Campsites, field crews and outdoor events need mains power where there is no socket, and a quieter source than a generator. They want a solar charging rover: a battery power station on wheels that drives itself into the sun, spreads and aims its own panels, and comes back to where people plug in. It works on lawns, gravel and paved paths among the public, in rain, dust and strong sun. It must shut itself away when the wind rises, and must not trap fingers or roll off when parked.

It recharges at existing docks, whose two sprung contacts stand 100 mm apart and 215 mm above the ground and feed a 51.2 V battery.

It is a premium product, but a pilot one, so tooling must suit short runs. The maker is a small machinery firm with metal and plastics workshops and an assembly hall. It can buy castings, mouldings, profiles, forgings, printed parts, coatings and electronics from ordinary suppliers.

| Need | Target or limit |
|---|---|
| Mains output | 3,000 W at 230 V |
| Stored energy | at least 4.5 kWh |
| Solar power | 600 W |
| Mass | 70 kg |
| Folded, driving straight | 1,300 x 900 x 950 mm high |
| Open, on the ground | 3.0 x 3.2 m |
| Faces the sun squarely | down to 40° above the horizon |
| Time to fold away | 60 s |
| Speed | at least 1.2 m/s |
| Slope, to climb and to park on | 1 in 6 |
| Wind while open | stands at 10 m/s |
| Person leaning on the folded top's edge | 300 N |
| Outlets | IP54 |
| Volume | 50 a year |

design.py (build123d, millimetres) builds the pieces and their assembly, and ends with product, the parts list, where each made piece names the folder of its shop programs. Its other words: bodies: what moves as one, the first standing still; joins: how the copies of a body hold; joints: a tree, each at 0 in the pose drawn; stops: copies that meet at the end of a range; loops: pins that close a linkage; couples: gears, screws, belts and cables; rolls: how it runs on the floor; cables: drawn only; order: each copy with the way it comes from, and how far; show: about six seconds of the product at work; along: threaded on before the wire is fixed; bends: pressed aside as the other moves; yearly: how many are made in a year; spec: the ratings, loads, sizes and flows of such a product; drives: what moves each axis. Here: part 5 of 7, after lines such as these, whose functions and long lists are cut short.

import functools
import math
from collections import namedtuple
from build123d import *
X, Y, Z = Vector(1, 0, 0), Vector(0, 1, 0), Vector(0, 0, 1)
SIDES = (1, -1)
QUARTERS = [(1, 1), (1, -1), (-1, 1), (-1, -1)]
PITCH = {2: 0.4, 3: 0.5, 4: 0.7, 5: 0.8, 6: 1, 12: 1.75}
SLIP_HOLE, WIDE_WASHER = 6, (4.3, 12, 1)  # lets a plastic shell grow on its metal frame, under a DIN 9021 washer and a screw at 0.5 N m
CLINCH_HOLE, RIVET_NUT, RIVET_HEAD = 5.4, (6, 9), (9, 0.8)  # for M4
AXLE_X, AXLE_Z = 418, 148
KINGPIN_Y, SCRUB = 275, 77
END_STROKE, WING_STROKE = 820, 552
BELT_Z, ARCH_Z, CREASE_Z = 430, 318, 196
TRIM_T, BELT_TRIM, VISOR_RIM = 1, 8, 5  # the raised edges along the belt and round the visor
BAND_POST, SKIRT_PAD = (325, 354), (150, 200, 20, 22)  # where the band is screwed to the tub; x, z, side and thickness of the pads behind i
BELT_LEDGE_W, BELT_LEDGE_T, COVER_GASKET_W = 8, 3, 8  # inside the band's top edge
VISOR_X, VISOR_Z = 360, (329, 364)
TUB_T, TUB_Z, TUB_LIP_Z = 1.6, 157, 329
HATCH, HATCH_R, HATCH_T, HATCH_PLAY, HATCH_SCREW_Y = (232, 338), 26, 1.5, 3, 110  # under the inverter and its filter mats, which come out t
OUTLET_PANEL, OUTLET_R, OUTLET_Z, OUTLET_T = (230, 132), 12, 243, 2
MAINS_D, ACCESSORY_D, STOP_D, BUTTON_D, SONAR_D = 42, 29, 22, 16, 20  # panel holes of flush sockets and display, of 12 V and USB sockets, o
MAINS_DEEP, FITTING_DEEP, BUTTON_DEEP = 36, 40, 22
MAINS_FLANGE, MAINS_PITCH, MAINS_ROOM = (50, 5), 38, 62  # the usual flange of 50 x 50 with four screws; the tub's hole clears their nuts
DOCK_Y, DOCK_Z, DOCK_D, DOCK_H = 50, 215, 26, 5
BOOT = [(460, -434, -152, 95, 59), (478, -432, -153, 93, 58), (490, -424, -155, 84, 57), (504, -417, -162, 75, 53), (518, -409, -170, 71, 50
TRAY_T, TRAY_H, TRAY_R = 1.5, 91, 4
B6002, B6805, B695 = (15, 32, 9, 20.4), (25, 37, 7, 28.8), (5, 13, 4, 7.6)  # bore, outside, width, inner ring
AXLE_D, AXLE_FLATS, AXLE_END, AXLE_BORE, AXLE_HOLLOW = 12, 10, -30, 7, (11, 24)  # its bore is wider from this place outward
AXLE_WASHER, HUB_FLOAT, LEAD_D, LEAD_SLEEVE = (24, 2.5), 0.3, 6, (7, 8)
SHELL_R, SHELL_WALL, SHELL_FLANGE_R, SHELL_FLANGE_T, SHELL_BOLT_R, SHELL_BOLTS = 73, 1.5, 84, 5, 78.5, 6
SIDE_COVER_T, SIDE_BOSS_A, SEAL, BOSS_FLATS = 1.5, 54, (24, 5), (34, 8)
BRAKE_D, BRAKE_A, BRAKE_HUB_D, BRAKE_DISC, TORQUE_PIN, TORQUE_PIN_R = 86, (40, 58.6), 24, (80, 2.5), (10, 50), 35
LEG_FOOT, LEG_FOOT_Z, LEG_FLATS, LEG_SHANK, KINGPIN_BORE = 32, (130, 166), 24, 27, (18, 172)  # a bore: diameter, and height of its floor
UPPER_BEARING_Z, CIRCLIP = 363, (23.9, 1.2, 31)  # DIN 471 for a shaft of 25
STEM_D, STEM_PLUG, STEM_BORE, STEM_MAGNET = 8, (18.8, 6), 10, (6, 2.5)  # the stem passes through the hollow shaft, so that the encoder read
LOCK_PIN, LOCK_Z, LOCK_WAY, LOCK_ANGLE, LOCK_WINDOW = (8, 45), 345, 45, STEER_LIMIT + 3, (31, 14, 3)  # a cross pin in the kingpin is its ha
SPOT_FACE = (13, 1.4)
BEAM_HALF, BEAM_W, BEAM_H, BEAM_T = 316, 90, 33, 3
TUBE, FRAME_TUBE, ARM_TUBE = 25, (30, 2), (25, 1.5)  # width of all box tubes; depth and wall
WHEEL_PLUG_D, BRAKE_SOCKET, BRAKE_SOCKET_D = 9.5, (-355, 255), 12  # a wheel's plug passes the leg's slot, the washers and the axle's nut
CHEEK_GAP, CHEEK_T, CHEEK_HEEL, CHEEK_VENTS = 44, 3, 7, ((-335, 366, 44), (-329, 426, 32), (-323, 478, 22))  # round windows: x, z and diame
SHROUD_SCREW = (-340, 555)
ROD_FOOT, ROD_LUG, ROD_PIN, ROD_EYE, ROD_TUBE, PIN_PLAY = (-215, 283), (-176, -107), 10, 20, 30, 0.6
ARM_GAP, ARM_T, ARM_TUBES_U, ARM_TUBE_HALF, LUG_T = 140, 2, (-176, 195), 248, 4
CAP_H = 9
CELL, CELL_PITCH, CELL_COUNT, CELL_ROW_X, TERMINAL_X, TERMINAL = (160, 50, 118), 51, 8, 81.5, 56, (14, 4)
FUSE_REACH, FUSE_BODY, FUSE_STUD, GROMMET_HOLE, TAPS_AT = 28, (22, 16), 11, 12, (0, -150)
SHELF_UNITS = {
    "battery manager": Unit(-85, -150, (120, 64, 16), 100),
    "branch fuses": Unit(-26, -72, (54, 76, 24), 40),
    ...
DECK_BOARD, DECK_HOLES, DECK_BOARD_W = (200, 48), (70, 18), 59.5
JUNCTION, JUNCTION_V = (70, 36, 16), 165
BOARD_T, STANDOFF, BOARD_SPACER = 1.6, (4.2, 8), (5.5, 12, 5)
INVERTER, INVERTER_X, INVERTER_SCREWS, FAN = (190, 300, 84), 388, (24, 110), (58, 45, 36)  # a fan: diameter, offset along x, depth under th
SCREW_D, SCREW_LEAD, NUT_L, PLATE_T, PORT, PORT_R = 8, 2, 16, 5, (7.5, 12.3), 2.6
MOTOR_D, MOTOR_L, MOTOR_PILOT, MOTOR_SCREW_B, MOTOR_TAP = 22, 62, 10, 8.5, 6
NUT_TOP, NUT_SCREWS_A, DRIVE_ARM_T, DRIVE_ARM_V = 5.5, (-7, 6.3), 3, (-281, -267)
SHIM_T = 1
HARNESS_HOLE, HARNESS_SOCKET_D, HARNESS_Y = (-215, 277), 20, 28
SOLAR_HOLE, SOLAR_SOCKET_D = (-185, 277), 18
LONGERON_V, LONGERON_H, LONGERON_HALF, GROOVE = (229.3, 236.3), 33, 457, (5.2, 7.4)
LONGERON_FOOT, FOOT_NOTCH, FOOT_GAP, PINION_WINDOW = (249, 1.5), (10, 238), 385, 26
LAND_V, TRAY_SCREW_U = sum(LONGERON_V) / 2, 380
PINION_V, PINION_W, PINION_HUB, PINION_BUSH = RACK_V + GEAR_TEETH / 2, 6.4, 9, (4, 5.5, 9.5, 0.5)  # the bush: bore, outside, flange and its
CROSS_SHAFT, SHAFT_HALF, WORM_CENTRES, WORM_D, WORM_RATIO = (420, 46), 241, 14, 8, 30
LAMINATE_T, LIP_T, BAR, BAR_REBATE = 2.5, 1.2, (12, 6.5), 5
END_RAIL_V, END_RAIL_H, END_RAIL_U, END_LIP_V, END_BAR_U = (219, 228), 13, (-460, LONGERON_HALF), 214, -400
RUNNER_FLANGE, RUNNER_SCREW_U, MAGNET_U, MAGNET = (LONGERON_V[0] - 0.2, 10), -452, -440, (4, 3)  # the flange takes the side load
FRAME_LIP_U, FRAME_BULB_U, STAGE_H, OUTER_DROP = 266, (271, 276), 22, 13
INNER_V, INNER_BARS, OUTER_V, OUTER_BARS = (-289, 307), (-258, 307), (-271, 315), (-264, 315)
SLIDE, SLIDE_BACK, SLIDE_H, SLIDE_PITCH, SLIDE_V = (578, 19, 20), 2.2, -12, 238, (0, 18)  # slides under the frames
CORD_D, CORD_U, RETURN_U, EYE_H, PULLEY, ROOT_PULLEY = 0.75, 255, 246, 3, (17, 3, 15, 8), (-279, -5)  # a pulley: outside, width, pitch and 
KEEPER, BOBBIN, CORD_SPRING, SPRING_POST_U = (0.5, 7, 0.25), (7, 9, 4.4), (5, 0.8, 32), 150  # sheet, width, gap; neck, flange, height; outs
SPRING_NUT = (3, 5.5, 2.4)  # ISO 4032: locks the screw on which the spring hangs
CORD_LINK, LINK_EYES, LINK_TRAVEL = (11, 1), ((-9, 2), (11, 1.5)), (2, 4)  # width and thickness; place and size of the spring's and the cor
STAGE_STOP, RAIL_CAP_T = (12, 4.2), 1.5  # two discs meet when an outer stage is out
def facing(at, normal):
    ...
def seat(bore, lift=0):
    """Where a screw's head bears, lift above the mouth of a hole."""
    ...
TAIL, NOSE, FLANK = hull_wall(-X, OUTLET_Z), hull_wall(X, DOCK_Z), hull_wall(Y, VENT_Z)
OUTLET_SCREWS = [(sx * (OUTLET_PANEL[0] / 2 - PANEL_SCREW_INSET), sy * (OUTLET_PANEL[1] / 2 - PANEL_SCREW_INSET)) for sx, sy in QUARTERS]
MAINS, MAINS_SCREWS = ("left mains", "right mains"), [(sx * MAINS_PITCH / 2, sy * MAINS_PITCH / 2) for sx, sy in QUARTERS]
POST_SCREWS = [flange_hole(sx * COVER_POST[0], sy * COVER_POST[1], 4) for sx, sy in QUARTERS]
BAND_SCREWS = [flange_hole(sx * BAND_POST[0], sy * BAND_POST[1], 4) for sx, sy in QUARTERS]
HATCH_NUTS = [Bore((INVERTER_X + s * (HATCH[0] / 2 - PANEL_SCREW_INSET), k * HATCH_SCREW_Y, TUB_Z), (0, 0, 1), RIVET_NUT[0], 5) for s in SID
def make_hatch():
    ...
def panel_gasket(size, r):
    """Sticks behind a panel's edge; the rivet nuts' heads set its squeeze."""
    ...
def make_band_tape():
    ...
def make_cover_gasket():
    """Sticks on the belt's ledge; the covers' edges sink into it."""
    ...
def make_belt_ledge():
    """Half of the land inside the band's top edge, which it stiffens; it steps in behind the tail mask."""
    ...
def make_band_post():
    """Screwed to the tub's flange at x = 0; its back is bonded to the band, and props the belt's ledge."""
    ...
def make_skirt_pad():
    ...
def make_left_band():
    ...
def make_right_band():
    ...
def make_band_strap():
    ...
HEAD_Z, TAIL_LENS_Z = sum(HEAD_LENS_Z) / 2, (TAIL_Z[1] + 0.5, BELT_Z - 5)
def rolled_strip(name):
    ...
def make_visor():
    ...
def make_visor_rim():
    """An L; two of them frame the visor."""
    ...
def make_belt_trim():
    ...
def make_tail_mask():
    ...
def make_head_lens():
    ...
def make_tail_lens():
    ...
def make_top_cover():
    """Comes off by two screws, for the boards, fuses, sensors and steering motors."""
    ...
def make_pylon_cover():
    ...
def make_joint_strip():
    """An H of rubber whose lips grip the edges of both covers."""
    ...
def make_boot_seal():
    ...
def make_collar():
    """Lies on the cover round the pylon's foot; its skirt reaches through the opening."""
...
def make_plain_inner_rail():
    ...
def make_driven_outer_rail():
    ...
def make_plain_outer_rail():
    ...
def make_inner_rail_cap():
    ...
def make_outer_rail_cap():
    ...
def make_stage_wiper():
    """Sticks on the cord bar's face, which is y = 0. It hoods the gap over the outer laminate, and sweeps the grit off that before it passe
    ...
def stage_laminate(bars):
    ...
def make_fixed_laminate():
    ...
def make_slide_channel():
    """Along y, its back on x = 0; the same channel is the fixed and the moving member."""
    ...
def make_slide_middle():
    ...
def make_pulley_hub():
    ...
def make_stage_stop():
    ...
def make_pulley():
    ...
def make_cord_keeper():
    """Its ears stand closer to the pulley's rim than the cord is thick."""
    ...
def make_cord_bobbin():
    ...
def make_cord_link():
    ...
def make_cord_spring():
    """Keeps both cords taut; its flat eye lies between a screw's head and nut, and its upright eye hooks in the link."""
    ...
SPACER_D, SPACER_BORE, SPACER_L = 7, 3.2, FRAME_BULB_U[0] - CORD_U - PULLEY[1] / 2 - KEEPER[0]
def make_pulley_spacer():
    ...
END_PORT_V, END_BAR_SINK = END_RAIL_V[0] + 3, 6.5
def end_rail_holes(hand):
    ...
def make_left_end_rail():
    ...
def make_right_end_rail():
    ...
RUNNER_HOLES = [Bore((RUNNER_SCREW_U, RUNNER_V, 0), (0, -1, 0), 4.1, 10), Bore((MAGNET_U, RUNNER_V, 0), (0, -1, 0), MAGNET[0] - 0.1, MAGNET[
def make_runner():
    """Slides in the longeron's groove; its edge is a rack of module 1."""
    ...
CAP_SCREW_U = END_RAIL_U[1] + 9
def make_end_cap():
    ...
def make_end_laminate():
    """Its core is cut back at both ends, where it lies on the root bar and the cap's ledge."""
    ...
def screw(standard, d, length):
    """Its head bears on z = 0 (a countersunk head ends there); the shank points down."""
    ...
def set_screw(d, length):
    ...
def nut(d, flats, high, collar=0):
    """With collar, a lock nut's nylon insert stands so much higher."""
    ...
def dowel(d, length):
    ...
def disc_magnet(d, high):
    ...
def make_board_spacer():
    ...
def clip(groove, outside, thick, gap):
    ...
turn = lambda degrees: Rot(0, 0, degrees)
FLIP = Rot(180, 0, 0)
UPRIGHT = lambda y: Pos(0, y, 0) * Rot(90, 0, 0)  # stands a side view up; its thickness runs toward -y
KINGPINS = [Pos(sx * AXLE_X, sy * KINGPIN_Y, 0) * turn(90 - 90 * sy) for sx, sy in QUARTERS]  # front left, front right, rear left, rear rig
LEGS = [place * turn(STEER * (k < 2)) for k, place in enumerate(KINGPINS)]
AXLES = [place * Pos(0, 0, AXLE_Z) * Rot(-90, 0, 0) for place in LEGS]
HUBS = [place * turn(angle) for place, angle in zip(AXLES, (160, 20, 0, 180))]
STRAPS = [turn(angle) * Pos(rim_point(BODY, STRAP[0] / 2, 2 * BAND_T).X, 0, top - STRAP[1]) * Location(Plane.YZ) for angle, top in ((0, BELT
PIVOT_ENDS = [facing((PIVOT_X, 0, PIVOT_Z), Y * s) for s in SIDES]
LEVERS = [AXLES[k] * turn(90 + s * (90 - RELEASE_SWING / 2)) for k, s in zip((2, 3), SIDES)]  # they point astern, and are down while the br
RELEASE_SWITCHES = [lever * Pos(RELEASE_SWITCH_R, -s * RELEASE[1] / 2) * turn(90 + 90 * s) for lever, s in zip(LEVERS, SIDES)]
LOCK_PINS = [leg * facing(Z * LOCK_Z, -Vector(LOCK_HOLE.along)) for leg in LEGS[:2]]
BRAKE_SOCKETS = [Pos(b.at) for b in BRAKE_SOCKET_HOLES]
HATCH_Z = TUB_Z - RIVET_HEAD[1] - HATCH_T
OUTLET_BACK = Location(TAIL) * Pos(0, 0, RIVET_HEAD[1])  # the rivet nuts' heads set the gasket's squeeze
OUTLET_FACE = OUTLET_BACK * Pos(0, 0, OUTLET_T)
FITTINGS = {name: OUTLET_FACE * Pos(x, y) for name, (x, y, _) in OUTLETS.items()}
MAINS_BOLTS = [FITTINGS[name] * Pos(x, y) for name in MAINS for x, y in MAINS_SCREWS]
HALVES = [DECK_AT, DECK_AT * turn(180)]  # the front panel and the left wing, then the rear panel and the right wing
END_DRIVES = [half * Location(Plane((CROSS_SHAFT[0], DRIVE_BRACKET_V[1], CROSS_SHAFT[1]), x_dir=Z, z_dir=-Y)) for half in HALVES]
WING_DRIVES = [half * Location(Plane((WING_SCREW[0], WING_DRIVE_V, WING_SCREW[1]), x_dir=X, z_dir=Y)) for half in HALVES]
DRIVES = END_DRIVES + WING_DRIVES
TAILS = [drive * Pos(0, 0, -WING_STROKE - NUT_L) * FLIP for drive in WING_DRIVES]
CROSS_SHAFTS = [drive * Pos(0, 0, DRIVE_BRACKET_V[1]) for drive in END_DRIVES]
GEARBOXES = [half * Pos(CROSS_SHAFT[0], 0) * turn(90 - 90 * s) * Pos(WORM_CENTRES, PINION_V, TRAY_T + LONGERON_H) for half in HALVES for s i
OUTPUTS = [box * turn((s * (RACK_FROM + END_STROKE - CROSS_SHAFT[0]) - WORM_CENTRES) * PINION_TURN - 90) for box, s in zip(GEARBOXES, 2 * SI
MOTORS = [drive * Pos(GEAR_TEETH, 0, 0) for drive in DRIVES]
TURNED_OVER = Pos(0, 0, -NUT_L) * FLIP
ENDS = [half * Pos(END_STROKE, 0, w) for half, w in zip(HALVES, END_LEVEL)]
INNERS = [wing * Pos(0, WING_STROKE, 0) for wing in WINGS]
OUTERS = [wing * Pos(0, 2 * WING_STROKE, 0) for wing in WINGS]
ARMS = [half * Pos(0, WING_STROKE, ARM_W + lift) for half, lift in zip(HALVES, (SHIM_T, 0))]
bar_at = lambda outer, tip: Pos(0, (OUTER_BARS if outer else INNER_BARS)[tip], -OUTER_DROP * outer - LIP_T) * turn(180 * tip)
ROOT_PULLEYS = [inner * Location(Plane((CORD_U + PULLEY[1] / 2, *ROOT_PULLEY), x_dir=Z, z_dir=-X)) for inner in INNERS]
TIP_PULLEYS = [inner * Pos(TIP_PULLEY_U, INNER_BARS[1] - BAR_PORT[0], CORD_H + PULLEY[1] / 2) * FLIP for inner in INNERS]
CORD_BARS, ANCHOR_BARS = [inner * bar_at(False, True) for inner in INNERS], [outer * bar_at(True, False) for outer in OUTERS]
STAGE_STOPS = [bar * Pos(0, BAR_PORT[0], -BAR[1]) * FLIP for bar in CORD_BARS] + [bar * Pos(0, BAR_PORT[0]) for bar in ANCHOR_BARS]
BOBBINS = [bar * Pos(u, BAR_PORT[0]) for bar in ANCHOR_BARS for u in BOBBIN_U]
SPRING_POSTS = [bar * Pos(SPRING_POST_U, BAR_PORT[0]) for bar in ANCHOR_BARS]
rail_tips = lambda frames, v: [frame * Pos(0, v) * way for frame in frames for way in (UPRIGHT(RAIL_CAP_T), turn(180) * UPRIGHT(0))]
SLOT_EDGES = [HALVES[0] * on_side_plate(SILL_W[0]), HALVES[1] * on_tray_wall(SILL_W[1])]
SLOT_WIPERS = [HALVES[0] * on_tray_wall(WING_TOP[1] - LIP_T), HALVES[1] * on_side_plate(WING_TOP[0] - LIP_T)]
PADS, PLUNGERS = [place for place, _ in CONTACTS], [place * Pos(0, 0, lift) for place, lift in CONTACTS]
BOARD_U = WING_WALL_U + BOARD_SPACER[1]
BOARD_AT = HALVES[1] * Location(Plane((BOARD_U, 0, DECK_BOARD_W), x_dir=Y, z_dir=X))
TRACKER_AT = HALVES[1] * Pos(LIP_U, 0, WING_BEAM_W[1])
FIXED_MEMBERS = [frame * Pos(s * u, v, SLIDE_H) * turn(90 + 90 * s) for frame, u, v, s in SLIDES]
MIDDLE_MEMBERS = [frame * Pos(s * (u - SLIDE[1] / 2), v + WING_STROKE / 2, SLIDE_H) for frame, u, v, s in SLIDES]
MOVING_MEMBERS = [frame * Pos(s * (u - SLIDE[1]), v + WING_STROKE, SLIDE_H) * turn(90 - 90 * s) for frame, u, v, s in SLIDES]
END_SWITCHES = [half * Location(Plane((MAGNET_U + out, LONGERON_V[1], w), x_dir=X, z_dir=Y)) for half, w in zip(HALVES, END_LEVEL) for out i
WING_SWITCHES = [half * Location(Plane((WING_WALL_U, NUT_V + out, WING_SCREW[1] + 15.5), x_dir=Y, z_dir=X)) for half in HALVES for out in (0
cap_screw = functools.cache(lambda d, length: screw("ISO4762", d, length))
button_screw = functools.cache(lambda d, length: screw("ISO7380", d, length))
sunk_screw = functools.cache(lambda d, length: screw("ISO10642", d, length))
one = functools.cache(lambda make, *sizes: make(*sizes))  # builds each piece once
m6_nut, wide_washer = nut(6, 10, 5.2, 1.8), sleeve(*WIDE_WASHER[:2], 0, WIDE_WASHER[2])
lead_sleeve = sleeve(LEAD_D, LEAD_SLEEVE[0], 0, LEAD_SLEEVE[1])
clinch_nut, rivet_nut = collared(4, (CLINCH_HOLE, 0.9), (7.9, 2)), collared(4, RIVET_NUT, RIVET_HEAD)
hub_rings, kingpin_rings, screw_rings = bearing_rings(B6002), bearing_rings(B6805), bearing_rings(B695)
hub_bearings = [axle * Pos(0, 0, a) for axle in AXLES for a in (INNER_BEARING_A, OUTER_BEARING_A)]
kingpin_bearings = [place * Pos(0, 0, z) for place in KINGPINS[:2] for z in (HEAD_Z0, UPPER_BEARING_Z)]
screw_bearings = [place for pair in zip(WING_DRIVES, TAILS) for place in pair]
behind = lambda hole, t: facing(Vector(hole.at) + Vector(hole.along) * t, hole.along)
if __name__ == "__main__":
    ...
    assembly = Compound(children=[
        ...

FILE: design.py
        *[place * one(bulkhead_socket, BRAKE_SOCKET_D, TUB_T) for place in BRAKE_SOCKETS],  # Brake socket
        *[place * one(bulkhead_plug, BRAKE_SOCKET_D) for place in BRAKE_SOCKETS],  # Brake plug
        *[Location(TAIL) * Pos(x, y) * rivet_nut for x, y in OUTLET_SCREWS],  # Rivet nut
        *[seat(b) * rivet_nut for b in HATCH_NUTS],  # Rivet nut
        Pos(INVERTER_X, 0, HATCH_Z) * make_hatch(),  # Hatch-1
        Pos(INVERTER_X, 0, HATCH_Z + HATCH_T) * FLIP * panel_gasket(HATCH, HATCH_R),  # Hatch gasket-1
        *[seat(b, TUB_Z - HATCH_Z) * button_screw(4, 10) for b in HATCH_NUTS],  # Hatch screw
        OUTLET_BACK * make_outlet_panel(),  # Outlet panel-1
        OUTLET_BACK * panel_gasket(OUTLET_PANEL, OUTLET_R),  # Outlet gasket-1
        *[OUTLET_FACE * Pos(x, y) * button_screw(4, 10) for x, y in OUTLET_SCREWS],  # Outlet screw
        *[FITTINGS[name] * one(make_mains_socket) for name in MAINS],  # Mains socket
        *[place * Pos(0, 0, MAINS_FLANGE[1]) * button_screw(3, 12) for place in MAINS_BOLTS],  # Mains screw
        *[place * Pos(0, 0, -OUTLET_T) * FLIP * one(nut, 3, 5.5, 2.4, 1.6) for place in MAINS_BOLTS],  # Mains nut
        FITTINGS["car"] * panel_fitting(ACCESSORY_D, 35, 4, FITTING_DEEP, 21),  # Car socket-1
        FITTINGS["USB"] * panel_fitting(ACCESSORY_D, 35, 4, FITTING_DEEP, 26),  # USB socket-1
        FITTINGS["display"] * panel_fitting(MAINS_D, 48, 3, BUTTON_DEEP),  # Display-1
        *[FITTINGS[name] * one(panel_fitting, BUTTON_D, 20, 3, BUTTON_DEEP) for name in ("power", "AC")],  # Push button
        *[FITTINGS[name] * one(panel_fitting, SONAR_D, 24, 2, BUTTON_DEEP) for name in ("left sonar", "right sonar")],  # Sonar
        *[place * one(panel_fitting, STOP_D, 32, 12, FITTING_DEEP) for place in (FITTINGS["stop"], DECK_AT * STOP_SEAT)],  # Stop button
        *[Location(NOSE) * Pos(s * DOCK_Y, 0) * one(make_dock_contact) for s in SIDES],  # Dock contact
        *[Location(NOSE) * Pos(s * DOCK_Y, 0, -TUB_T) * FLIP * m6_nut for s in SIDES],  # Dock nut
        Pos() * make_band_tape(),  # Band tape-1
        Pos() * make_left_band(),  # Left band-1
        Pos() * make_right_band(),  # Right band-1
        *[place * one(make_belt_trim) for place in (Pos(), Pos(0, 0, 2 * BELT_Z - BELT_TRIM) * FLIP)],  # Belt trim
        *[place * one(make_band_strap) for place in STRAPS],  # Band strap
        *[place * one(make_belt_ledge) for place in (Pos(0, 0, BELT_Z - BELT_LEDGE_T), Pos(0, 0, BELT_Z) * FLIP)],  # Belt ledge
        *[turn(angle) * Pos(s * BAND_POST[0], 0) * one(make_band_post) for angle in (0, 180) for s in SIDES],  # Band post
        *[seat(b) * one(screw, "TAPPING", 3.5, 13) for b in BAND_SCREWS],  # Band screw
        *[turn(angle) * Pos(s * SKIRT_PAD[0], 0) * one(make_skirt_pad) for angle in (0, 180) for s in SIDES],  # Skirt pad
        Pos() * make_visor(),  # Visor-1
        *[place * one(make_visor_rim) for place in (Pos(), Pos(0, 0, sum(VISOR_Z)) * FLIP)],  # Visor rim
        *[place * one(make_head_lens) for place in (Pos(), Pos(0, 0, 2 * HEAD_Z) * FLIP)],  # Head lens
        *[place * one(rolled_strip, "head LEDs") for place in (Pos(), Pos(0, 0, 2 * HEAD_Z) * FLIP)],  # Head LED strip
        turn(180) * make_tail_mask(),  # Tail mask-1
        turn(180) * make_tail_lens(),  # Tail lens-1
        turn(180) * rolled_strip("tail LEDs"),  # Tail LED strip-1
        Pos() * make_top_cover(),  # Top cover-1
        Pos() * make_cover_gasket(),  # Cover gasket-1
        Pos() * make_pylon_cover(),  # Pylon cover-1
        Pos() * make_joint_strip(),  # Joint strip-1
        *[turn(angle) * one(make_left_cover_post) for angle in (0, 180)],  # Left cover post
        *[turn(angle) * one(make_right_cover_post) for angle in (0, 180)],  # Right cover post
        *[seat(b) * one(screw, "TAPPING", 3.5, 13) for b in POST_SCREWS],  # Cover screw
        Pos() * make_collar(),  # Collar-1
        Pos() * make_boot_seal(),  # Boot seal-1
        Pos() * make_shroud(),  # Shroud-1
        Pos(0, 0, BOOT[-1][0]) * make_slot_flap(),  # Slot flap-1
        *[facing((SHROUD_SCREW[0], s * (CHEEK_GAP / 2 + CHEEK_T + 4), SHROUD_SCREW[1]), Y * s) * cap_screw(4, 10) for s in SIDES],  # Shroud screw

        *[place * one(make_steering_head) for place in KINGPINS[:2]],  # Steering head
        *[place * one(make_leg_socket) for place in KINGPINS[2:]],  # Leg socket
        *[place * seat(b, BEAM_T) * button_screw(5, 10) for place in KINGPINS for b in HEAD_HOLES],  # Head screw
        *[place * kingpin_rings[0] for place in kingpin_bearings],  # Kingpin bearing inner ring
        *[place * kingpin_rings[1] for place in kingpin_bearings],  # Kingpin bearing outer ring
        *[place * one(make_kingpin) for place in LEGS[:2]],  # Kingpin
        *[place * Pos(0, 0, CLIP_Z) * one(clip, CIRCLIP[0], CIRCLIP[2], CIRCLIP[1], 5) for place in LEGS[:2]],  # Kingpin circlip
        *[place * Pos(0, 0, -LOCK_PIN[1] / 2) * one(dowel, *LOCK_PIN) for place in LOCK_PINS],  # Lock pin
        *[place * one(make_encoder_stem) for place in LEGS[:2]],  # Encoder stem
        *[place * Pos(0, 0, STEM_TOP - STEM_MAGNET[1]) * one(disc_magnet, *STEM_MAGNET) for place in LEGS[:2]],  # Encoder magnet
        *[place * Pos(0, 0, RING_Z) * one(make_tolerance_ring) for place in LEGS[:2]],  # Tolerance ring
        *[place * one(make_steering_motor) for place in KINGPINS[:2]],  # Steering motor
        *[place * one(make_steering_shaft) for place in LEGS[:2]],  # Steering shaft
        *[place * seat(b, 7) * cap_screw(4, 12) for place in KINGPINS[:2] for b in HEAD_TOP_HOLES],  # Steering screw
        *[place * one(make_rear_leg) for place in LEGS[2:]],  # Rear leg
        *[place * seat(SPOT_FACES[0], -SPOT_FACE[1]) * cap_screw(6, 40) for place in LEGS[2:]],  # Leg bolt
        *[place * seat(SPOT_FACES[1], -SPOT_FACE[1]) * m6_nut for place in LEGS[2:]],  # Leg nut

        *[place * one(make_axle) for place in AXLES],  # Axle
        *[place * one(make_stator) for place in AXLES],  # Stator
        *[place * hub_rings[0] for place in hub_bearings],  # Hub bearing inner ring
        *[place * hub_rings[1] for place in hub_bearings],  # Hub bearing outer ring
        *[place * one(make_motor_shell) for place in HUBS],  # Motor shell
        *[place * one(make_magnet_ring) for place in HUBS],  # Magnet ring
        *[place * one(make_side_cover) for place in HUBS],  # Side cover
        *[place * one(sleeve, B6002[0], SEAL[0], SIDE_BOSS_A, SIDE_BOSS_A + SEAL[1]) for place in HUBS],  # Hub seal
        *[place * seat(b) * button_screw(3, 6) for place in HUBS for b in SIDE_COVER_HOLES[SHELL_BOLTS:]],  # Side cover screw
        *[place * Pos(0, 0, SCRUB) * way * one(make_rim_half) for place in HUBS for way in (FLIP, Pos())],  # Rim half
        *[place * one(make_tyre) for place in HUBS],  # Tyre
        *[place * one(make_tyre_core) for place in HUBS],  # Tyre core
        *[place * Pos(0, 0, SCRUB) * seat(b) * button_screw(4, 8) for place in HUBS for b in RIM_HOLES],  # Rim screw
        *[place * turn(20) * one(make_wheel_cover) for place in HUBS],  # Wheel cover
        *[place * one(make_trim_ring) for place in HUBS],  # Trim ring
        *[place * one(make_brake_magnet) for place in AXLES[2:]],  # Brake magnet
        *[place * one(make_brake_disc) for place in HUBS[2:]],  # Brake disc
        *[place * one(make_brake_lever) for place in LEVERS],  # Brake lever
        *[place * one(make_release_switch) for place in RELEASE_SWITCHES],  # Release switch
        *[place * facing((JOURNAL_R, 0, BRAKE_SET_A), X) * Pos(0, 0, 6) * one(set_screw, 5, 6) for place in AXLES[2:]],  # Brake set screw
        *[place * Pos(0, -TORQUE_PIN_R, -2) * one(dowel, *TORQUE_PIN) for place in AXLES[2:]],  # Torque pin
        *[place * Pos(0, 0, LEG_FLATS / 2) * one(make_shoulder_washer) for place in AXLES],  # Shoulder washer
        *[place * Pos(0, 0, -LEG_FLATS / 2) * FLIP * one(sleeve, 13, AXLE_WASHER[0], 0, AXLE_WASHER[1]) for place in AXLES],  # Axle washer
        *[place * Pos(0, 0, -SHOULDER_A) * FLIP * one(nut, 12, 18, 10.8, 3.6) for place in AXLES],  # Axle nut
        *[place * Pos(0, 0, AXLE_END) * one(make_axle_gland) for place in AXLES],  # Axle gland
        *[place * behind(AXLE_LEAD_HOLE, 3) * lead_sleeve for place in AXLES],  # Lead sleeve

        DECK_AT * UPRIGHT(PIN_HALF) * make_arm_plate(),  # Arm plate-1
        DECK_AT * UPRIGHT(-ARM_GAP / 2) * make_right_arm_plate(),  # Right arm plate-1
        *[DECK_AT * Pos(u, 0, 0) * turn(90) * one(make_arm_tube) for u in ARM_TUBES_U],  # Arm tube
        *[DECK_AT * UPRIGHT(y) * one(make_rod_lug) for y in (ROD_EYE / 2 + 0.5 + LUG_T, -ROD_EYE / 2 - 0.5)],  # Rod lug
        DECK_AT * make_arm_web(),  # Arm web-1
        PIVOT_ENDS[0] * make_pivot_pin(),  # Pivot pin-1
        *[end * Pos(0, 0, PIN_HALF) * one(make_pivot_cap) for end in PIVOT_ENDS],  # Pivot cap
        *[end * Pos(0, 0, PIN_HALF + CAP_H - 4) * button_screw(5, 16) for end in PIVOT_ENDS],  # Pivot screw
        DECK_AT * make_tray(),  # Tray-1
        DECK_AT * Pos(*HARNESS_HOLE) * bulkhead_socket(HARNESS_SOCKET_D, TRAY_T),  # Harness socket-1
        DECK_AT * Pos(*HARNESS_HOLE) * bulkhead_plug(HARNESS_SOCKET_D),  # Harness plug-1
        DECK_AT * Pos(*SOLAR_HOLE) * bulkhead_socket(SOLAR_SOCKET_D, TRAY_T),  # Solar socket-1
        DECK_AT * Pos(*SOLAR_HOLE) * bulkhead_plug(SOLAR_SOCKET_D),  # Solar plug-1
        HALVES[0] * make_front_wiper(),  # Front wiper-1
        HALVES[1] * make_rear_wiper(),  # Rear wiper-1
        *[half * one(make_safety_edge) for half in HALVES],  # Safety edge
        *[place * one(make_slot_edge) for place in SLOT_EDGES],  # Slot edge
        *[place * one(make_slot_wiper) for place in SLOT_WIPERS],  # Slot wiper
        *[DECK_AT * facing((u, s * LAND_V, -ARM_TUBE[1]), -Z) * cap_screw(4, 8) for u in ARM_TUBES_U for s in SIDES],  # Arm screw
        *[DECK_AT * seat(b) * wide_washer for b in TRAY_SCREWS],  # Wide washer
        *[DECK_AT * seat(b, WIDE_WASHER[2]) * button_screw(4, 8) for b in TRAY_SCREWS],  # Tray screw
        HALVES[0] * Pos(0, 0, LONGERON_W) * make_left_longeron(),  # Left longeron-1
        HALVES[1] * Pos(0, 0, LONGERON_W) * make_right_longeron(),  # Right longeron-1
        *[half * one(make_wing_beam) for half in HALVES],  # Wing beam
        *[half * seat(b) * button_screw(4, 8) for half in HALVES for b in FOOT_HOLES],  # Beam screw
        HALVES[0] * make_front_drive_bracket(),  # Front drive bracket-1
        HALVES[1] * make_rear_drive_bracket(),  # Rear drive bracket-1
        *[half * seat(b) * button_screw(3, 8) for half in HALVES for b in FLANGE_HOLES],  # Drive bracket screw
        *[place * one(make_cross_shaft) for place in CROSS_SHAFTS],  # Cross shaft
        *[place * screw_rings[0] for place in END_DRIVES],  # Shaft bearing inner ring
        *[place * screw_rings[1] for place in END_DRIVES],  # Shaft bearing outer ring
        *[place * one(make_gearbox_case) for place in GEARBOXES],  # Gearbox case
        *[place * one(make_gearbox_shaft) for place in OUTPUTS],  # Gearbox shaft
        *[place * Pos(0, 0, -s * PINION_V) * one(make_worm) for place in CROSS_SHAFTS for s in SIDES],  # Worm
        *[place * seat(b) * button_screw(3, 8) for place in GEARBOXES for b in GEARBOX_HOLES],  # Gearbox screw

        *[place * Pos(0, 0, -PLATE_B) * way * one(make_pinion) for place, way in zip(OUTPUTS, (Pos(), Pos(), FLIP, FLIP))],  # Pinion
        *[place * Pos(0, 0, LONGERON_FOOT[1] - LONGERON_H) * one(make_pinion_bush) for place in GEARBOXES],  # Pinion bush
        *[place * one(make_wing_lead_screw) for place in WING_DRIVES],  # Wing lead screw
        *[place * TURNED_OVER * one(make_wing_nut) for place in WING_DRIVES],  # Wing nut
        *[place * one(make_motor_plate) for place in WING_DRIVES],  # Motor plate
        *[place * one(make_tail_plate) for place in TAILS],  # Tail plate
        *[place * screw_rings[0] for place in screw_bearings],  # Screw bearing inner ring
        *[place * screw_rings[1] for place in screw_bearings],  # Screw bearing outer ring
        *[place * seat(b) * sunk_screw(3, 12) for place in screw_bearings for b in PLATE_SCREWS],  # Plate screw
        *[place * one(make_slide_motor) for place in MOTORS],  # Slide motor
        *[place * one(make_slide_motor_shaft) for place in MOTORS],  # Slide motor shaft
        *[half * seat(b) * sunk_screw(2, 8) for half in HALVES for b in END_MOTOR_SCREWS],  # Motor screw
        *[place * seat(b) * sunk_screw(2, 8) for place in WING_DRIVES for b in MOTOR_SCREWS],  # Motor screw
        *[place * Pos(0, 0, GEAR_Z) * one(make_gear) for place in DRIVES + MOTORS],  # Gear
        *[place * one(make_reed_switch) for place in END_SWITCHES + WING_SWITCHES],  # Reed switch
        *[place * one(make_contact_pad) for place in PADS],  # Contact pad
        *[place * one(make_contact_plunger) for place in PLUNGERS],  # Contact plunger
        *[place * one(make_contact_seal) for place in PLUNGERS],  # Contact seal
        *[place * one(make_contact_mount) for place in PLUNGERS[4:]],  # Contact mount
        ARMS[0] * Pos(0, 0, -SHIM_T) * make_drive_shim(),  # Drive shim-1
        ARMS[0] * make_upper_drive_arm(),  # Upper drive arm-1
        ARMS[1] * make_lower_drive_arm(),  # Lower drive arm-1
        *[place * seat(b) * sunk_screw(3, 10) for place, top in zip(ARMS, (False, True)) for b in drive_arm_holes(top)],  # Drive arm screw
        DECK_AT * make_cord_post(),  # Cord post-1
        *[DECK_AT * seat(b) * button_screw(3, 6) for b in CORD_POST_HOLES],  # Cord post screw
        HALVES[0] * make_left_side_plate(),  # Left side plate-1
        HALVES[1] * make_right_side_plate(),  # Right side plate-1
        *[half * seat(b) * button_screw(3, 6) for half in HALVES for b in SIDE_PLATE_SCREWS],  # Side plate screw
        *[half * one(make_rim_bead) for half in HALVES],  # Rim bead
        *[HALVES[1] * seat(b) * one(make_board_spacer) for b in BOARD_POSTS],  # Board spacer
        BOARD_AT * make_deck_board(),  # Deck board-1
        *[BOARD_AT * Pos(sx * DECK_HOLES[0], sy * DECK_HOLES[1], BOARD_T) * button_screw(3, 6) for sx, sy in QUARTERS],  # Board screw
        BOARD_AT * Pos(-JUNCTION_V, 0, WING_WALL_U - BOARD_U) * make_junction_box(),  # Junction box-1
        TRACKER_AT * make_light_tracker(),  # Light tracker-1
        *[TRACKER_AT * Pos(0, s * TRACKER_PITCH / 2, 4) * button_screw(3, 10) for s in SIDES],  # Tracker screw
        DECK_AT * Pos(0, 0, LEDGE_W + LAMINATE_T) * make_fixed_laminate(),  # Fixed laminate-1
        DECK_AT * make_lid(),  # Lid-1
        DECK_AT * make_lid_seal(),  # Lid seal-1
        DECK_AT * make_tracker_seal(),  # Tracker seal-1
        *[half * one(make_left_lid_post) for half in HALVES],  # Left lid post
        *[half * one(make_right_lid_post) for half in HALVES],  # Right lid post
        *[DECK_AT * seat(b) * one(screw, "TAPPING", 3.5, 13) for b in LID_SCREWS],  # Lid screw

        *[end * one(make_left_end_rail) for end in ENDS],  # Left end rail
        *[end * one(make_right_end_rail) for end in ENDS],  # Right end rail
        *[end * way * one(make_runner) for end in ENDS for way in (Pos(), FLIP)],  # Runner
        *[end * Pos(END_BAR_U, 0, END_TOP) * turn(-90) * one(make_end_bar) for end in ENDS],  # End bar
        *[end * seat(end_rail_holes(hand)[0], -END_BAR_SINK) * cap_screw(3, 10) for end in ENDS for hand in SIDES],  # End bar screw
        *[end * Pos(0, 0, END_TOP) * one(make_end_laminate) for end in ENDS],  # End laminate
        *[end * one(make_end_cap) for end in ENDS],  # End cap
        *[end * facing((CAP_SCREW_U, s * END_PORT_V, 0), X) * cap_screw(3, 16) for end in ENDS for s in SIDES],  # Cap screw
        *[end * seat(RUNNER_HOLES[1], -MAGNET[1]) * one(disc_magnet, *MAGNET) for end in ENDS],  # Runner magnet
        *[end * Pos(END_BAR_U + BAR_PORT[0], STOP_V, END_TOP) * cap_screw(3, 6) for end in ENDS],  # Stop screw
        *[end * seat(end_rail_holes(hand)[2]) * cap_screw(4, 12) for end in ENDS for hand in SIDES],  # Runner screw

        *[inner * one(make_driven_inner_rail) for inner in INNERS],  # Driven inner rail
        *[inner * one(make_plain_inner_rail) for inner in INNERS],  # Plain inner rail
        *[outer * one(make_driven_outer_rail) for outer in OUTERS],  # Driven outer rail
        *[outer * one(make_plain_outer_rail) for outer in OUTERS],  # Plain outer rail
        *[frame * bar_at(outer, outer) * one(make_wing_bar) for outer, frames in enumerate((INNERS, OUTERS)) for frame in frames],  # Wing bar
        *[place * one(make_cord_bar) for place in CORD_BARS],  # Cord bar
        *[place * one(make_anchor_bar) for place in ANCHOR_BARS],  # Anchor bar
        *[frame * seat(b) * cap_screw(3, 12) for outer, frames in enumerate((INNERS, OUTERS)) for frame in frames for hand in SIDES for b in bar_screws(outer, hand)],  # Bar screw
        *[inner * Pos(0, 0, -LIP_T) * one(stage_laminate, INNER_BARS) for inner in INNERS],  # Inner laminate
        *[outer * Pos(0, 0, -OUTER_DROP - LIP_T) * one(stage_laminate, OUTER_BARS) for outer in OUTERS],  # Outer laminate
        *[place * one(make_inner_rail_cap) for place in rail_tips(INNERS, INNER_V[1])],  # Inner rail cap
        *[place * one(make_outer_rail_cap) for place in rail_tips(OUTERS, OUTER_V[1])],  # Outer rail cap
        *[inner * Pos(0, INNER_BARS[1]) * one(make_stage_wiper) for inner in INNERS],  # Stage wiper
        *[place * one(make_stage_stop) for place in STAGE_STOPS],  # Stage stop
        *[place * Pos(0, 0, STAGE_STOP[1]) * sunk_screw(3, 10) for place in STAGE_STOPS],  # Stage stop screw
        *[place * one(make_slide_channel) for place in FIXED_MEMBERS],  # Slide fixed member
        *[place * one(make_slide_middle) for place in MIDDLE_MEMBERS],  # Slide middle member
        *[place * one(make_slide_channel) for place in MOVING_MEMBERS],  # Slide moving member
        *[place * facing((SLIDE_BACK, v, 0), X) * sunk_screw(3, 6) for place in FIXED_MEMBERS + MOVING_MEMBERS for v in slide_screws(0)],  # Slide screw
        *[place * one(make_pulley_hub) for place in ROOT_PULLEYS + TIP_PULLEYS],  # Pulley hub
        *[place * one(make_pulley) for place in ROOT_PULLEYS + TIP_PULLEYS],  # Pulley
        *[place * Pos(0, 0, -SPACER_L - KEEPER[0]) * one(make_pulley_spacer) for place in ROOT_PULLEYS],  # Pulley spacer
        *[place * Pos(0, 0, PULLEY[1]) * sunk_screw(3, 25) for place in ROOT_PULLEYS],  # Root pulley screw
        *[place * one(make_cord_keeper) for place in ROOT_PULLEYS + TIP_PULLEYS],  # Cord keeper
        *[place * Pos(0, 0, PULLEY[1]) * sunk_screw(3, 10) for place in TIP_PULLEYS],  # Tip pulley screw
        *[place * one(make_cord_bobbin) for place in BOBBINS],  # Cord bobbin
        *[place * Pos(0, 0, BOBBIN[2]) * sunk_screw(3, 10) for place in BOBBINS],  # Cord screw
        *[place * Pos(0, 0, (CORD_SPRING[0] - CORD_LINK[1]) / 2) * one(make_cord_link) for place in BOBBINS[2::3]],  # Cord link
        *[place * one(make_cord_spring) for place in SPRING_POSTS],  # Cord spring
        *[place * one(nut, *SPRING_NUT) for place in SPRING_POSTS],  # Spring nut
        *[place * Pos(0, 0, SPRING_NUT[2] + CORD_SPRING[1]) * button_screw(3, 8) for place in SPRING_POSTS],  # Spring screw
    ])


# ---------------------------------------------------------------- product

SHEET, PROFILE, BAR_STOCK = "aluminium 5052-H32", "aluminium 6063-T6", "aluminium 6061-T6"
SILVER, FRAME_GREY, DARK_PAINT, DARK, CELL_GREY = "#918b85 paint", "#8f887d paint", "#35322f paint", "#35322f plastic", "#6b645a plastic"


def made(material, finish, *names, **more):
    return {name: {"folder": name.lower().replace(" ", "_"), "material": material, "finish": finish, **more} for name in names}


def standard(what, *names, **more):
    return {name: {"bought": what, **more} for name in names}


def bought(what, finish, material, grams, **more):
    return {"bought": what, "finish": finish, "material": material, "grams": grams, **more}


def tapped(d, at, along, depth):
    return {"male": False, "d": d, "pitch": PITCH[d], "from": list(at), "to": list(Vector(at) + Vector(along) * depth)}


def shelf_unit(name, what, finish, grams):
    return bought(what, finish, "aluminium", grams, threads=[tapped(4, (s * SHELF_UNITS[name].screws / 2, 0, 0), Z, 9) for s in SIDES])


def of(name, *numbers):
    return [f"{name}-{k}" for k in numbers]


def batch(name, k, size):
    """The k-th set of size copies, counted from 0."""
    return of(name, *range(k * size + 1, (k + 1) * size + 1))


def each(k, *names):
    return [f"{name}-{k + 1}" for name in names]


spot = lambda place, x=0, y=0, z=0: [round(v, 3) for v in (place * Pos(x, y, z)).position]
way_of = lambda place, x=0, y=0, z=0: [round(v, 6) for v in (place * Pos(x, y, z)).position - place.position]
back = lambda way: [-v for v in way]
UP, DOWN, AHEAD, ASTERN, LEFT, RIGHT = [0, 0, 1], [0, 0, -1], [1, 0, 0], [-1, 0, 0], [0, 1, 0], [0, -1, 0]
DECK_UP, DECK_DOWN = way_of(DECK_AT, z=1), way_of(DECK_AT, z=-1)
WHEELS = ["front left wheel", "front right wheel", "rear left wheel", "rear right wheel"]
STEERS, END_NAMES, WING_NAMES = ["left steering", "right steering"], ["front", "rear"], ["left", "right"]
SLID = [f"{end} panel" for end in END_NAMES] + [f"{side} inner stage" for side in WING_NAMES]

HUB_MOTOR = "frameless outer-rotor motor 48 V 200 W 130 x 16 with Hall sensors"
STEER_MOTOR = "self-locking worm gear motor 24 V 20 W 10 N m, 20 peak, 7 rpm, with a hollow shaft and an absolute encoder over it"
PUSH_ROD_UNIT = "linear actuator 24 V 40 W 1500 N 150 stroke, self-locking and holding 5000 N, with end switches, potentiometer and wiper"
SLIDE_MOTOR = "planetary gear motor 22 mm 24 V 20 W 700 rpm 0.22 N m with Hall encoder"
SLIDE_UNIT = "aluminium telescopic ball slide 20 x 19 x 578, three members synchronised by rack and pinion"
BRAKE = "spring-applied friction disc brake 24 V 10 W 16 N m with floating disc, hand release that springs back, grooved knob and sealed release switch"  # stops the rover from full speed in 0.4 m, and holds it on 1 in 4
KINGPIN_BEARING = "sealed deep-groove ball bearing 6805-2RS, 25 x 37 x 7"  # the lower one faces the wheel's spray
TYRE = "foam-filled tyre 296 x 112 for a 208 split rim"
WING_SCREW_SET = f"lead screw Tr8x2 x {WING_STROKE + NUT_L} with journals, acetal nut and magnet"
WORM_BOX = f"self-locking worm gearbox {WORM_RATIO}:1, centres {WORM_CENTRES}, 2 N m, with hollow input"
CORD_PULLEY = f"cord pulley {PULLEY[0]} x {PULLEY[1]} on a ball bearing, countersunk for M3"
SPRING_PINS = "spring-pin block, 2 poles 60 V 5 A, pins 4 long at rest with 3 of stroke, with a foam face seal 3 thick round each, IP67 mated, self-adhesive"
coupling = lambda poles, socket, plug: (bought(f"sealed push-pull coupling {poles}: snap-in socket", "black plastic", "PA6", socket), bought(f"sealed push-pull coupling {poles}: plug", "black plastic", "PA6", plug))
COUPLINGS = {"Wheel": coupling(f"3 x 15 A + 6 poles, {WHEEL_PLUG_D} across", 5, 4), "Brake": coupling("4 x 2 A", 3, 4), "Harness": coupling("2 x 15 A + 4 poles", 9, 13), "Solar": coupling("8 x 5 A 60 V", 8, 12)}
laminate_unit = lambda watts, grams, t=LAMINATE_T: bought(f"ETFE solar sandwich panel on a honeycomb core, {t:g} thick, {watts} W 36 V with bypass and blocking diodes", CELL_GREY, "glass fibre", grams)
foam = lambda what, grams: bought(f"closed-cell EPDM foam {what}, self-adhesive", "black", "foam", grams)

PIECES = {
    **made(SHEET, "aluminium", "Axle beam", "Pylon cheek", "Pylon web", "Pylon wall", "Battery case", "Case side", "Row plate", "Shelf", "Sensor bracket", "Upper drive arm", "Lower drive arm", "Drive shim", "Rim half"),
    **made(SHEET, "aluminium", "Cord post", "Front drive bracket", "Rear drive bracket"),
    **made(PROFILE, "aluminium", "Left longeron", "Right longeron", "Wing beam", "Cross shaft"),
    **made(BAR_STOCK, "aluminium", "Frame rail", "Frame cross tube", "Pivot tube", "Steering head", "Leg socket", "Kingpin", "Rear leg", "Motor shell", "Side cover", "Motor plate", "Tail plate", "Pulley spacer", "Cord bobbin"),
    **made(SHEET, DARK_PAINT, "Arm plate", "Right arm plate", "Arm web", "Rod lug", "Left side plate", "Right side plate"),
    **made(BAR_STOCK, DARK_PAINT, "Arm tube"),
    **made(BAR_STOCK, FRAME_GREY, "Left end rail", "Right end rail"),
    **made(SHEET, FRAME_GREY, "Inner rail cap", "Outer rail cap"),
    **made(PROFILE, FRAME_GREY, "End bar", "Driven inner rail", "Plain inner rail", "Driven outer rail", "Plain outer rail", "Wing bar", "Cord bar", "Anchor bar"),
    **made("aluminium 7075-T6", "aluminium", "Pivot pin", "Gear", "Pinion"),
    **made("aluminium 1050-H14", "aluminium", "Cell link"),
    **made("alloy steel 42CrMo4", "zinc steel", "Axle", "Lug pin"),
    **made("stainless steel 304", "stainless steel", "Cord keeper", "Cord link"),
    **made("brass C360", "nickel", "Dock contact"),
    **made("acetal (POM)", "black plastic", "Pivot bush", "Runner", "Stage stop"),
    **made("ABS V0", DARK_PAINT, "Tub", "Hatch", "Top cover", "Pylon cover"),  # all that encloses pack and inverter is flame-retardant; paint keeps the sun off it
    **made("ABS V0", DARK, "Band strap", "Belt ledge"),
    **made("ABS V0", SILVER, "Left band", "Right band", "Belt trim", "Visor rim"),
    **made("ASA", SILVER, "Tray"),
    **made("ASA", "#c4c1bf plastic", "End cap"),
    **made("PC", "#c9c7cd plastic", "Lid"),
    **made("PC V0", "#161514 plastic", "Visor", "Tail mask"),
    **made("PC V0", DARK, "Outlet panel", "Row spacer", "Terminal cover"),
    **made("rubber EPDM", "black rubber", "Slot flap"),
    **made("acrylic", "white plastic", "Head lens"),
    **made("acrylic", "#f0502d plastic", "Tail lens"),
    **made("PA12", DARK, "Collar", "Shroud", "Air duct", "Pivot cap", "Band post", "Left cover post", "Right cover post", "Left lid post", "Right lid post", "Encoder stem", "Contact mount"),
    **made("PA12", "#3b3731 plastic", "Wheel cover"),
    **made("PA12", "#bdb9b4 paint", "Trim ring"),
    **made("FR4", "green", "Motion board", "Deck board"),
    "Tyre": bought(TYRE, "#45423a rubber", "rubber", 490),
    "Tyre core": bought(TYRE, "grey", "foam", 170),
    "Stator": bought(HUB_MOTOR, "copper", "steel", 690),
    "Magnet ring": bought(HUB_MOTOR, "steel", "steel", 255),
    "Hub seal": bought("shaft seal 15 x 24 x 5 NBR", "black rubber", "rubber", 3),
    "Shoulder washer": bought("hub motor torque washer 12 x 10 flats x 24 x 2.5", "zinc steel", "steel", 7),
    "Axle gland": bought("rubber cable bush 7 x 6", "black rubber", "rubber", 0.4),
    "Lead sleeve": bought("silicone sleeving 7 x 6", "black rubber", "silicone", 0.1),
    "Brake magnet": bought(BRAKE, "blackened steel", "steel", 635, threads=[tapped(5, (BRAKE_HUB_D / 2, 0, BRAKE_SET_A), -X, BRAKE_HUB_D / 2 - JOURNAL_R)]),
    "Brake disc": bought(BRAKE, "aluminium", "aluminium", 30),
    "Brake lever": bought(BRAKE, "red paint", "steel", 25),
    "Release switch": bought(BRAKE, "black plastic", "PA6", 1),
    "Steering motor": bought(STEER_MOTOR, "dark grey paint", "aluminium", 400),
    "Steering shaft": bought(STEER_MOTOR, "steel", "steel", 50),
    "Tolerance ring": bought("tolerance ring 17 x 19 x 14 for torque limiting, slips at 16 N m", "stainless steel", "stainless steel", 3),
    "Encoder magnet": bought("diametrically magnetised NdFeB disc 6 x 2.5", "nickel", "steel", 0.5),
    "Push rod case": bought(PUSH_ROD_UNIT, "dark grey paint", "aluminium", 810),
    "Push rod": bought(PUSH_ROD_UNIT, "stainless steel", "stainless steel", 170),
    "Load pin": bought("load pin 10 x 50, 5 kN, with amplifier 24 V to 0.5..2.5 V", "stainless steel", "stainless steel", 55),
    "Slide motor": bought(SLIDE_MOTOR, "steel", "steel", 100, threads=[tapped(2, (0, s * MOTOR_SCREW_B, 0), -Z, MOTOR_TAP) for s in SIDES]),
    "Slide motor shaft": bought(SLIDE_MOTOR, "steel", "steel", 5),
    "Gearbox case": bought(WORM_BOX, "aluminium", "aluminium", 36),
    "Gearbox shaft": bought(WORM_BOX, "steel", "steel", 20),
    "Worm": bought(WORM_BOX, "steel", "steel", 6),
    "Pinion bush": bought("flanged polymer bush 4 x 5.5 x 2", "black plastic", "acetal", 0.1),
    "Wing lead screw": bought(WING_SCREW_SET, "stainless steel", "stainless steel", 170),
    "Wing nut": bought(WING_SCREW_SET, "black plastic", "acetal", 6, threads=[tapped(3, (a, NUT_TOP, -NUT_L / 2), -Y, 9) for a in NUT_SCREWS_A]),
    "Slide fixed member": bought(SLIDE_UNIT, "aluminium", "aluminium", 95),
    "Slide middle member": bought(SLIDE_UNIT, "aluminium", "aluminium", 115),
    "Slide moving member": bought(SLIDE_UNIT, "aluminium", "aluminium", 95),
    "Pulley hub": bought(CORD_PULLEY, "steel", "steel", 1),
    "Pulley": bought(CORD_PULLEY, "black plastic", "acetal", 1),
    "Cord spring": bought(f"stainless extension spring 0.8 x 5 with crossed loops of 5, coils 22 long at rest, 26 N at {CORD_SPRING[2]}", "stainless steel", "stainless steel", 1.6),
    "Contact pad": bought("gold-plated contact pad, 2 poles 60 V 5 A, self-adhesive", "black plastic", "PA6", 0.5),
    "Contact plunger": bought(SPRING_PINS, "black plastic", "PA6", 1.2),
    "Contact seal": bought(SPRING_PINS, "black", "foam", 0.1),
    "Reed switch": bought("sealed reed switch 14 x 7 x 4 with two-core lead, self-adhesive", "black plastic", "PA6", 1),
    "Junction box": bought("solar junction box for four separate strings of 60 V 5 A, with blocking diodes, self-adhesive", "black plastic", "PA6", 35),
    "Light tracker": bought("sealed four-quadrant sun sensor 3.3 V with a clear cap", "clear", "PC", 10),
    "End laminate": laminate_unit(51, 840, 2 * END_TOP),
    "Inner laminate": laminate_unit(68, 590),
    "Outer laminate": laminate_unit(70, 610),
    "Fixed laminate": laminate_unit(90, 750),  # about 55 W of it pass the lid
    "Cell": bought("rechargeable LiFePO4 prismatic cell 3.2 V 100 Ah 160 x 50 x 118", "#2f66b3 plastic", "aluminium", 1920, threads=[tapped(6, (s * TERMINAL_X, 0, CELL[2] + TERMINAL[1]), -Z, 10) for s in SIDES]),
    "Cell pad": bought("flame-retardant foam pad 150 x 114 x 1, self-adhesive", "grey", "foam", 2),
    "Cell bed": bought("flame-retardant EPP foam sheet 10, 60 g/l", "black", "foam", 79),
    "Cover pad": bought("flame-retardant foam block 20 x 20 x 11, adhesive on both faces", "grey", "foam", 0.3),
    "Row strap": bought("polyester strapping 12 x 0.5, heat-sealed", "green plastic", "PET", 9, flexible=True),
    "Tie strap": bought("polyester strapping 12 x 0.5, heat-sealed", "green plastic", "PET", 9, flexible=True),
    "Pack lug": bought("ring lug 16 mm2 M6", "tin", "copper", 6),
    "Earth lug": bought("ring lug 2.5 mm2 M4", "tin", "copper", 1),
    "Battery manager": shelf_unit("battery manager", "battery management unit 16S 100 A with protection, main switch, CAN, thermistors and fused cell taps", "red paint", 160),
    "Main fuse": bought("terminal fuse 100 A 58 V 10 kA on its holder", "black plastic", "copper", 45, threads=[tapped(6, (FUSE_REACH, 0, FUSE_BODY[1]), Z, FUSE_STUD) | {"male": True}]),
    "Fuse block": shelf_unit("branch fuses", "fuse block 80 V with fuses of 40, 15, 15 and 3 A and a negative bus", "black plastic", 70),
    "Contactor": shelf_unit("contactor", "two-pole DC contactor 60 V 50 A, 24 V coil", "black plastic", 130),
    "Solar charger": shelf_unit("solar charger", "four-channel boost MPPT and dock charger 600 W for 51.2 V", "aluminium", 380),
    "Converter": shelf_unit("converter", "DC converter 48 V to 24 V 15 A and 12 V 10 A, each output limited on its own", "aluminium", 330),
    "Wheel driver": shelf_unit("wheel driver", "dual brushless motor driver 60 V 2 x 15 A with CAN", "aluminium", 110),
    "Computer": shelf_unit("computer", "navigation computer 24 V 15 W with 4G modem, GNSS and inertial unit", "black paint", 180),
    "Inverter": bought("sine inverter 48 V to 230 V 3000 W with CAN, earth-leakage trip, and four fans on a cooling tunnel that is sealed from its circuits, IP54", "aluminium", "aluminium", 2700, threads=[tapped(5, (AXLE_X - INVERTER_X + sx * INVERTER_SCREWS[0], sy * INVERTER_SCREWS[1], 0), -Z, 12) for sx, sy in QUARTERS]),
    "Lidar": bought("scanning lidar 5 V 12 m", "black plastic", "ABS", 47, threads=[tapped(3, (0, s * SENSOR_PITCH / 2, 0), Z, 7) for s in SIDES]),
    "Camera": bought("USB camera module 5 V", "black plastic", "ABS", 30, threads=[tapped(3, (0, s * SENSOR_PITCH / 2, 0), Z, 7) for s in SIDES]),
    "Mains socket": bought("flanged mains socket 230 V 16 A, 50 x 50 with holes at 38 x 38, with flap and panel gasket, IP54", "black plastic", "PC", 35),
    "Car socket": bought("snap-in 12 V socket 10 A, bore 21, with flap and panel gasket, IP54", "black plastic", "PA6", 22),
    "USB socket": bought("snap-in USB-A and USB-C charger 48 V 60 W with flap and panel gasket, IP54", "black plastic", "PC", 25),
    "Stop button": bought("latching stop button 22 mm 24 V 10 A with panel gasket, IP65", "red plastic", "PA6", 24),
    "Push button": bought("snap-in lit push button 16 mm 60 V with panel gasket, IP65", "black plastic", "PA6", 6),
    "Display": bought("snap-in round display 42 mm 5 V with panel gasket, IP65", "black plastic", "PC", 22),
    "Sonar": bought("snap-in ultrasonic range sensor 20 mm 5 V with panel gasket, IP67", "black plastic", "PA6", 8),
    "Safety edge": bought("switching strip 12 x 5, 24 V, 20 N, self-adhesive", "black rubber", "rubber", 16),
    "Slot edge": bought("switching strip 12 x 5, 24 V, 20 N, self-adhesive", "black rubber", "rubber", 31),
    "Head LED strip": bought("white LED strip 24 V 3 W, self-adhesive", "white plastic", "silicone", 10),
    "Tail LED strip": bought("red LED strip 24 V 5 W, self-adhesive", "white plastic", "silicone", 30),
    "Band tape": bought("double-sided closed-cell foam tape 6 x 2.3", "black", "foam", 8),
    "Cover gasket": foam("strip 8 x 3", 10),
    "Boot seal": foam("strip 5 x 3", 2),
    "Outlet gasket": foam("strip 5 x 1.1", 1),
    "Hatch gasket": foam("strip 5 x 1.1", 1),
    "Duct seal": foam("strip 4 x 1.4", 0.4),
    "Air filter": bought("flame-retardant open-cell filter foam 8 thick, 30 ppi, washable", "black", "foam", 3),
    "Lid seal": foam("strip 2 x 1", 1),
    "Skirt pad": foam("block 20 x 20 x 22", 1),
    "Tracker seal": foam("ring 26 x 18 x 6", 0.2),
    "Front wiper": bought("EPDM lip 12 x 1, self-adhesive", "black rubber", "rubber", 6),
    "Rear wiper": bought("EPDM lip 12 x 1, self-adhesive", "black rubber", "rubber", 6),
    "Slot wiper": bought("EPDM lip 9 x 1, self-adhesive", "black rubber", "rubber", 5.5),
    "Stage wiper": bought("EPDM hooded lip 7 x 12, self-adhesive", "black rubber", "rubber", 10),
    "Rim bead": bought("MS polymer adhesive, bead of 2.5", "black rubber", "rubber", 6),
    "Joint strip": bought("EPDM H profile 12 wide for sheet of 1.5", "#35322f rubber", "rubber", 26),
    "Shelf grommet": bought("rubber grommet 12 x 8", "black rubber", "rubber", 0.5),
    **{f"{name} {half}": piece for name, pair in COUPLINGS.items() for half, piece in zip(("socket", "plug"), pair)},
    "Kingpin circlip": bought("circlip DIN 471 25 x 1.2", "blackened steel", "spring steel", 2, flexible=True),
    "Rivet nut": bought("blind rivet nut M4 with flat head", "zinc steel", "steel", 1.5, threads=[tapped(4, (0, 0, RIVET_HEAD[1]), -Z, RIVET_HEAD[1] + RIVET_NUT[1])]),
    "Wide washer": bought("washer DIN 9021 M4", "zinc steel", "steel", 0.8),
    "Board spacer": bought("hexagon spacer M3 x 12, male and female", "nickel", "brass", 2, threads=[tapped(3, (0, 0, BOARD_SPACER[1]), -Z, 8), tapped(3, (0, 0, 0), -Z, BOARD_SPACER[2]) | {"male": True}]),
    **standard("DIN6799 8", "Pin clip"),
    **standard("BEARING 6002", "Hub bearing inner ring", "Hub bearing outer ring"),
    "Kingpin bearing inner ring": bought(KINGPIN_BEARING, "steel", "steel", 8),
    "Kingpin bearing outer ring": bought(KINGPIN_BEARING, "steel", "steel", 14),
    **standard("BEARING 695", "Screw bearing inner ring", "Screw bearing outer ring", "Shaft bearing inner ring", "Shaft bearing outer ring"),
    **standard("MAGNET 4x3", "Runner magnet"),
    **standard("STANDOFF M3x8", "Standoff"),
    **standard("CLINCH M4", "Clinch nut"),
    **standard("STUD M4x10", "Earth stud"),
    **standard("ISO2338 10x50", "Torque pin"),
    **standard("ISO2338 8x45", "Lock pin"),
    **standard("ISO4032 M3", "Spring nut"),
    **standard("ISO10511 M3", "Mains nut"),
    **standard("ISO10511 M4", "Earth nut"),
    **standard("ISO7040 M6", "Case nut", "Fuse nut", "Dock nut", "Leg nut"),
    **standard("ISO7040 M12", "Axle nut"),
    **standard("DIN137 M6", "Terminal washer"),
    **standard("ISO7089 M12", "Axle washer"),
    **standard("ISO4026 M5x6", "Brake set screw"),
    **standard("TAPPING 3.5x13", "Band screw", "Cover screw", "Lid screw"),
    **standard("ISO10642 M2x8", "Motor screw"),
    **standard("ISO10642 M3x6", "Slide screw"),
    **standard("ISO10642 M3x10", "Drive arm screw", "Tip pulley screw", "Cord screw", "Stage stop screw"),
    **standard("ISO10642 M3x12", "Plate screw"),
    **standard("ISO10642 M3x25", "Root pulley screw"),
    **standard("ISO7380 M3x6", "Board screw", "Sensor screw", "Side cover screw", "Side plate screw", "Cord post screw"),
    **standard("ISO7380 M3x8", "Drive bracket screw", "Gearbox screw", "Spring screw"),
    **standard("ISO7380 M3x10", "Tracker screw"),
    **standard("ISO7380 M3x12", "Mains screw"),
    **standard("ISO7380 M4x8", "Unit screw", "Tub screw", "Tray screw", "Bracket screw", "Rim screw", "Beam screw"),
    **standard("ISO7380 M4x10", "Shelf screw", "Outlet screw", "Hatch screw"),
    **standard("ISO7380 M5x10", "Head screw"),
    **standard("ISO7380 M5x16", "Pivot screw", finish="blackened steel"),
    **standard("ISO7380 M6x10", "Terminal screw"),
    **standard("ISO4762 M3x6", "Stop screw"),
    **standard("ISO4762 M3x10", "End bar screw"),
    **standard("ISO4762 M3x12", "Bar screw"),
    **standard("ISO4762 M3x16", "Cap screw"),
    **standard("ISO4762 M4x8", "Arm screw"),
    **standard("ISO4762 M4x10", "Shroud screw"),
    **standard("ISO4762 M4x12", "Steering screw", "Runner screw"),
    **standard("ISO4762 M5x12", "Inverter screw"),
    **standard("ISO4762 M6x12", "Case bolt"),
    **standard("ISO4762 M6x40", "Leg bolt"),
}

# What moves as one
slide_set = lambda wing, outer: (4 * wing + 2 * outer + 1, 4 * wing + 2 * outer + 2)
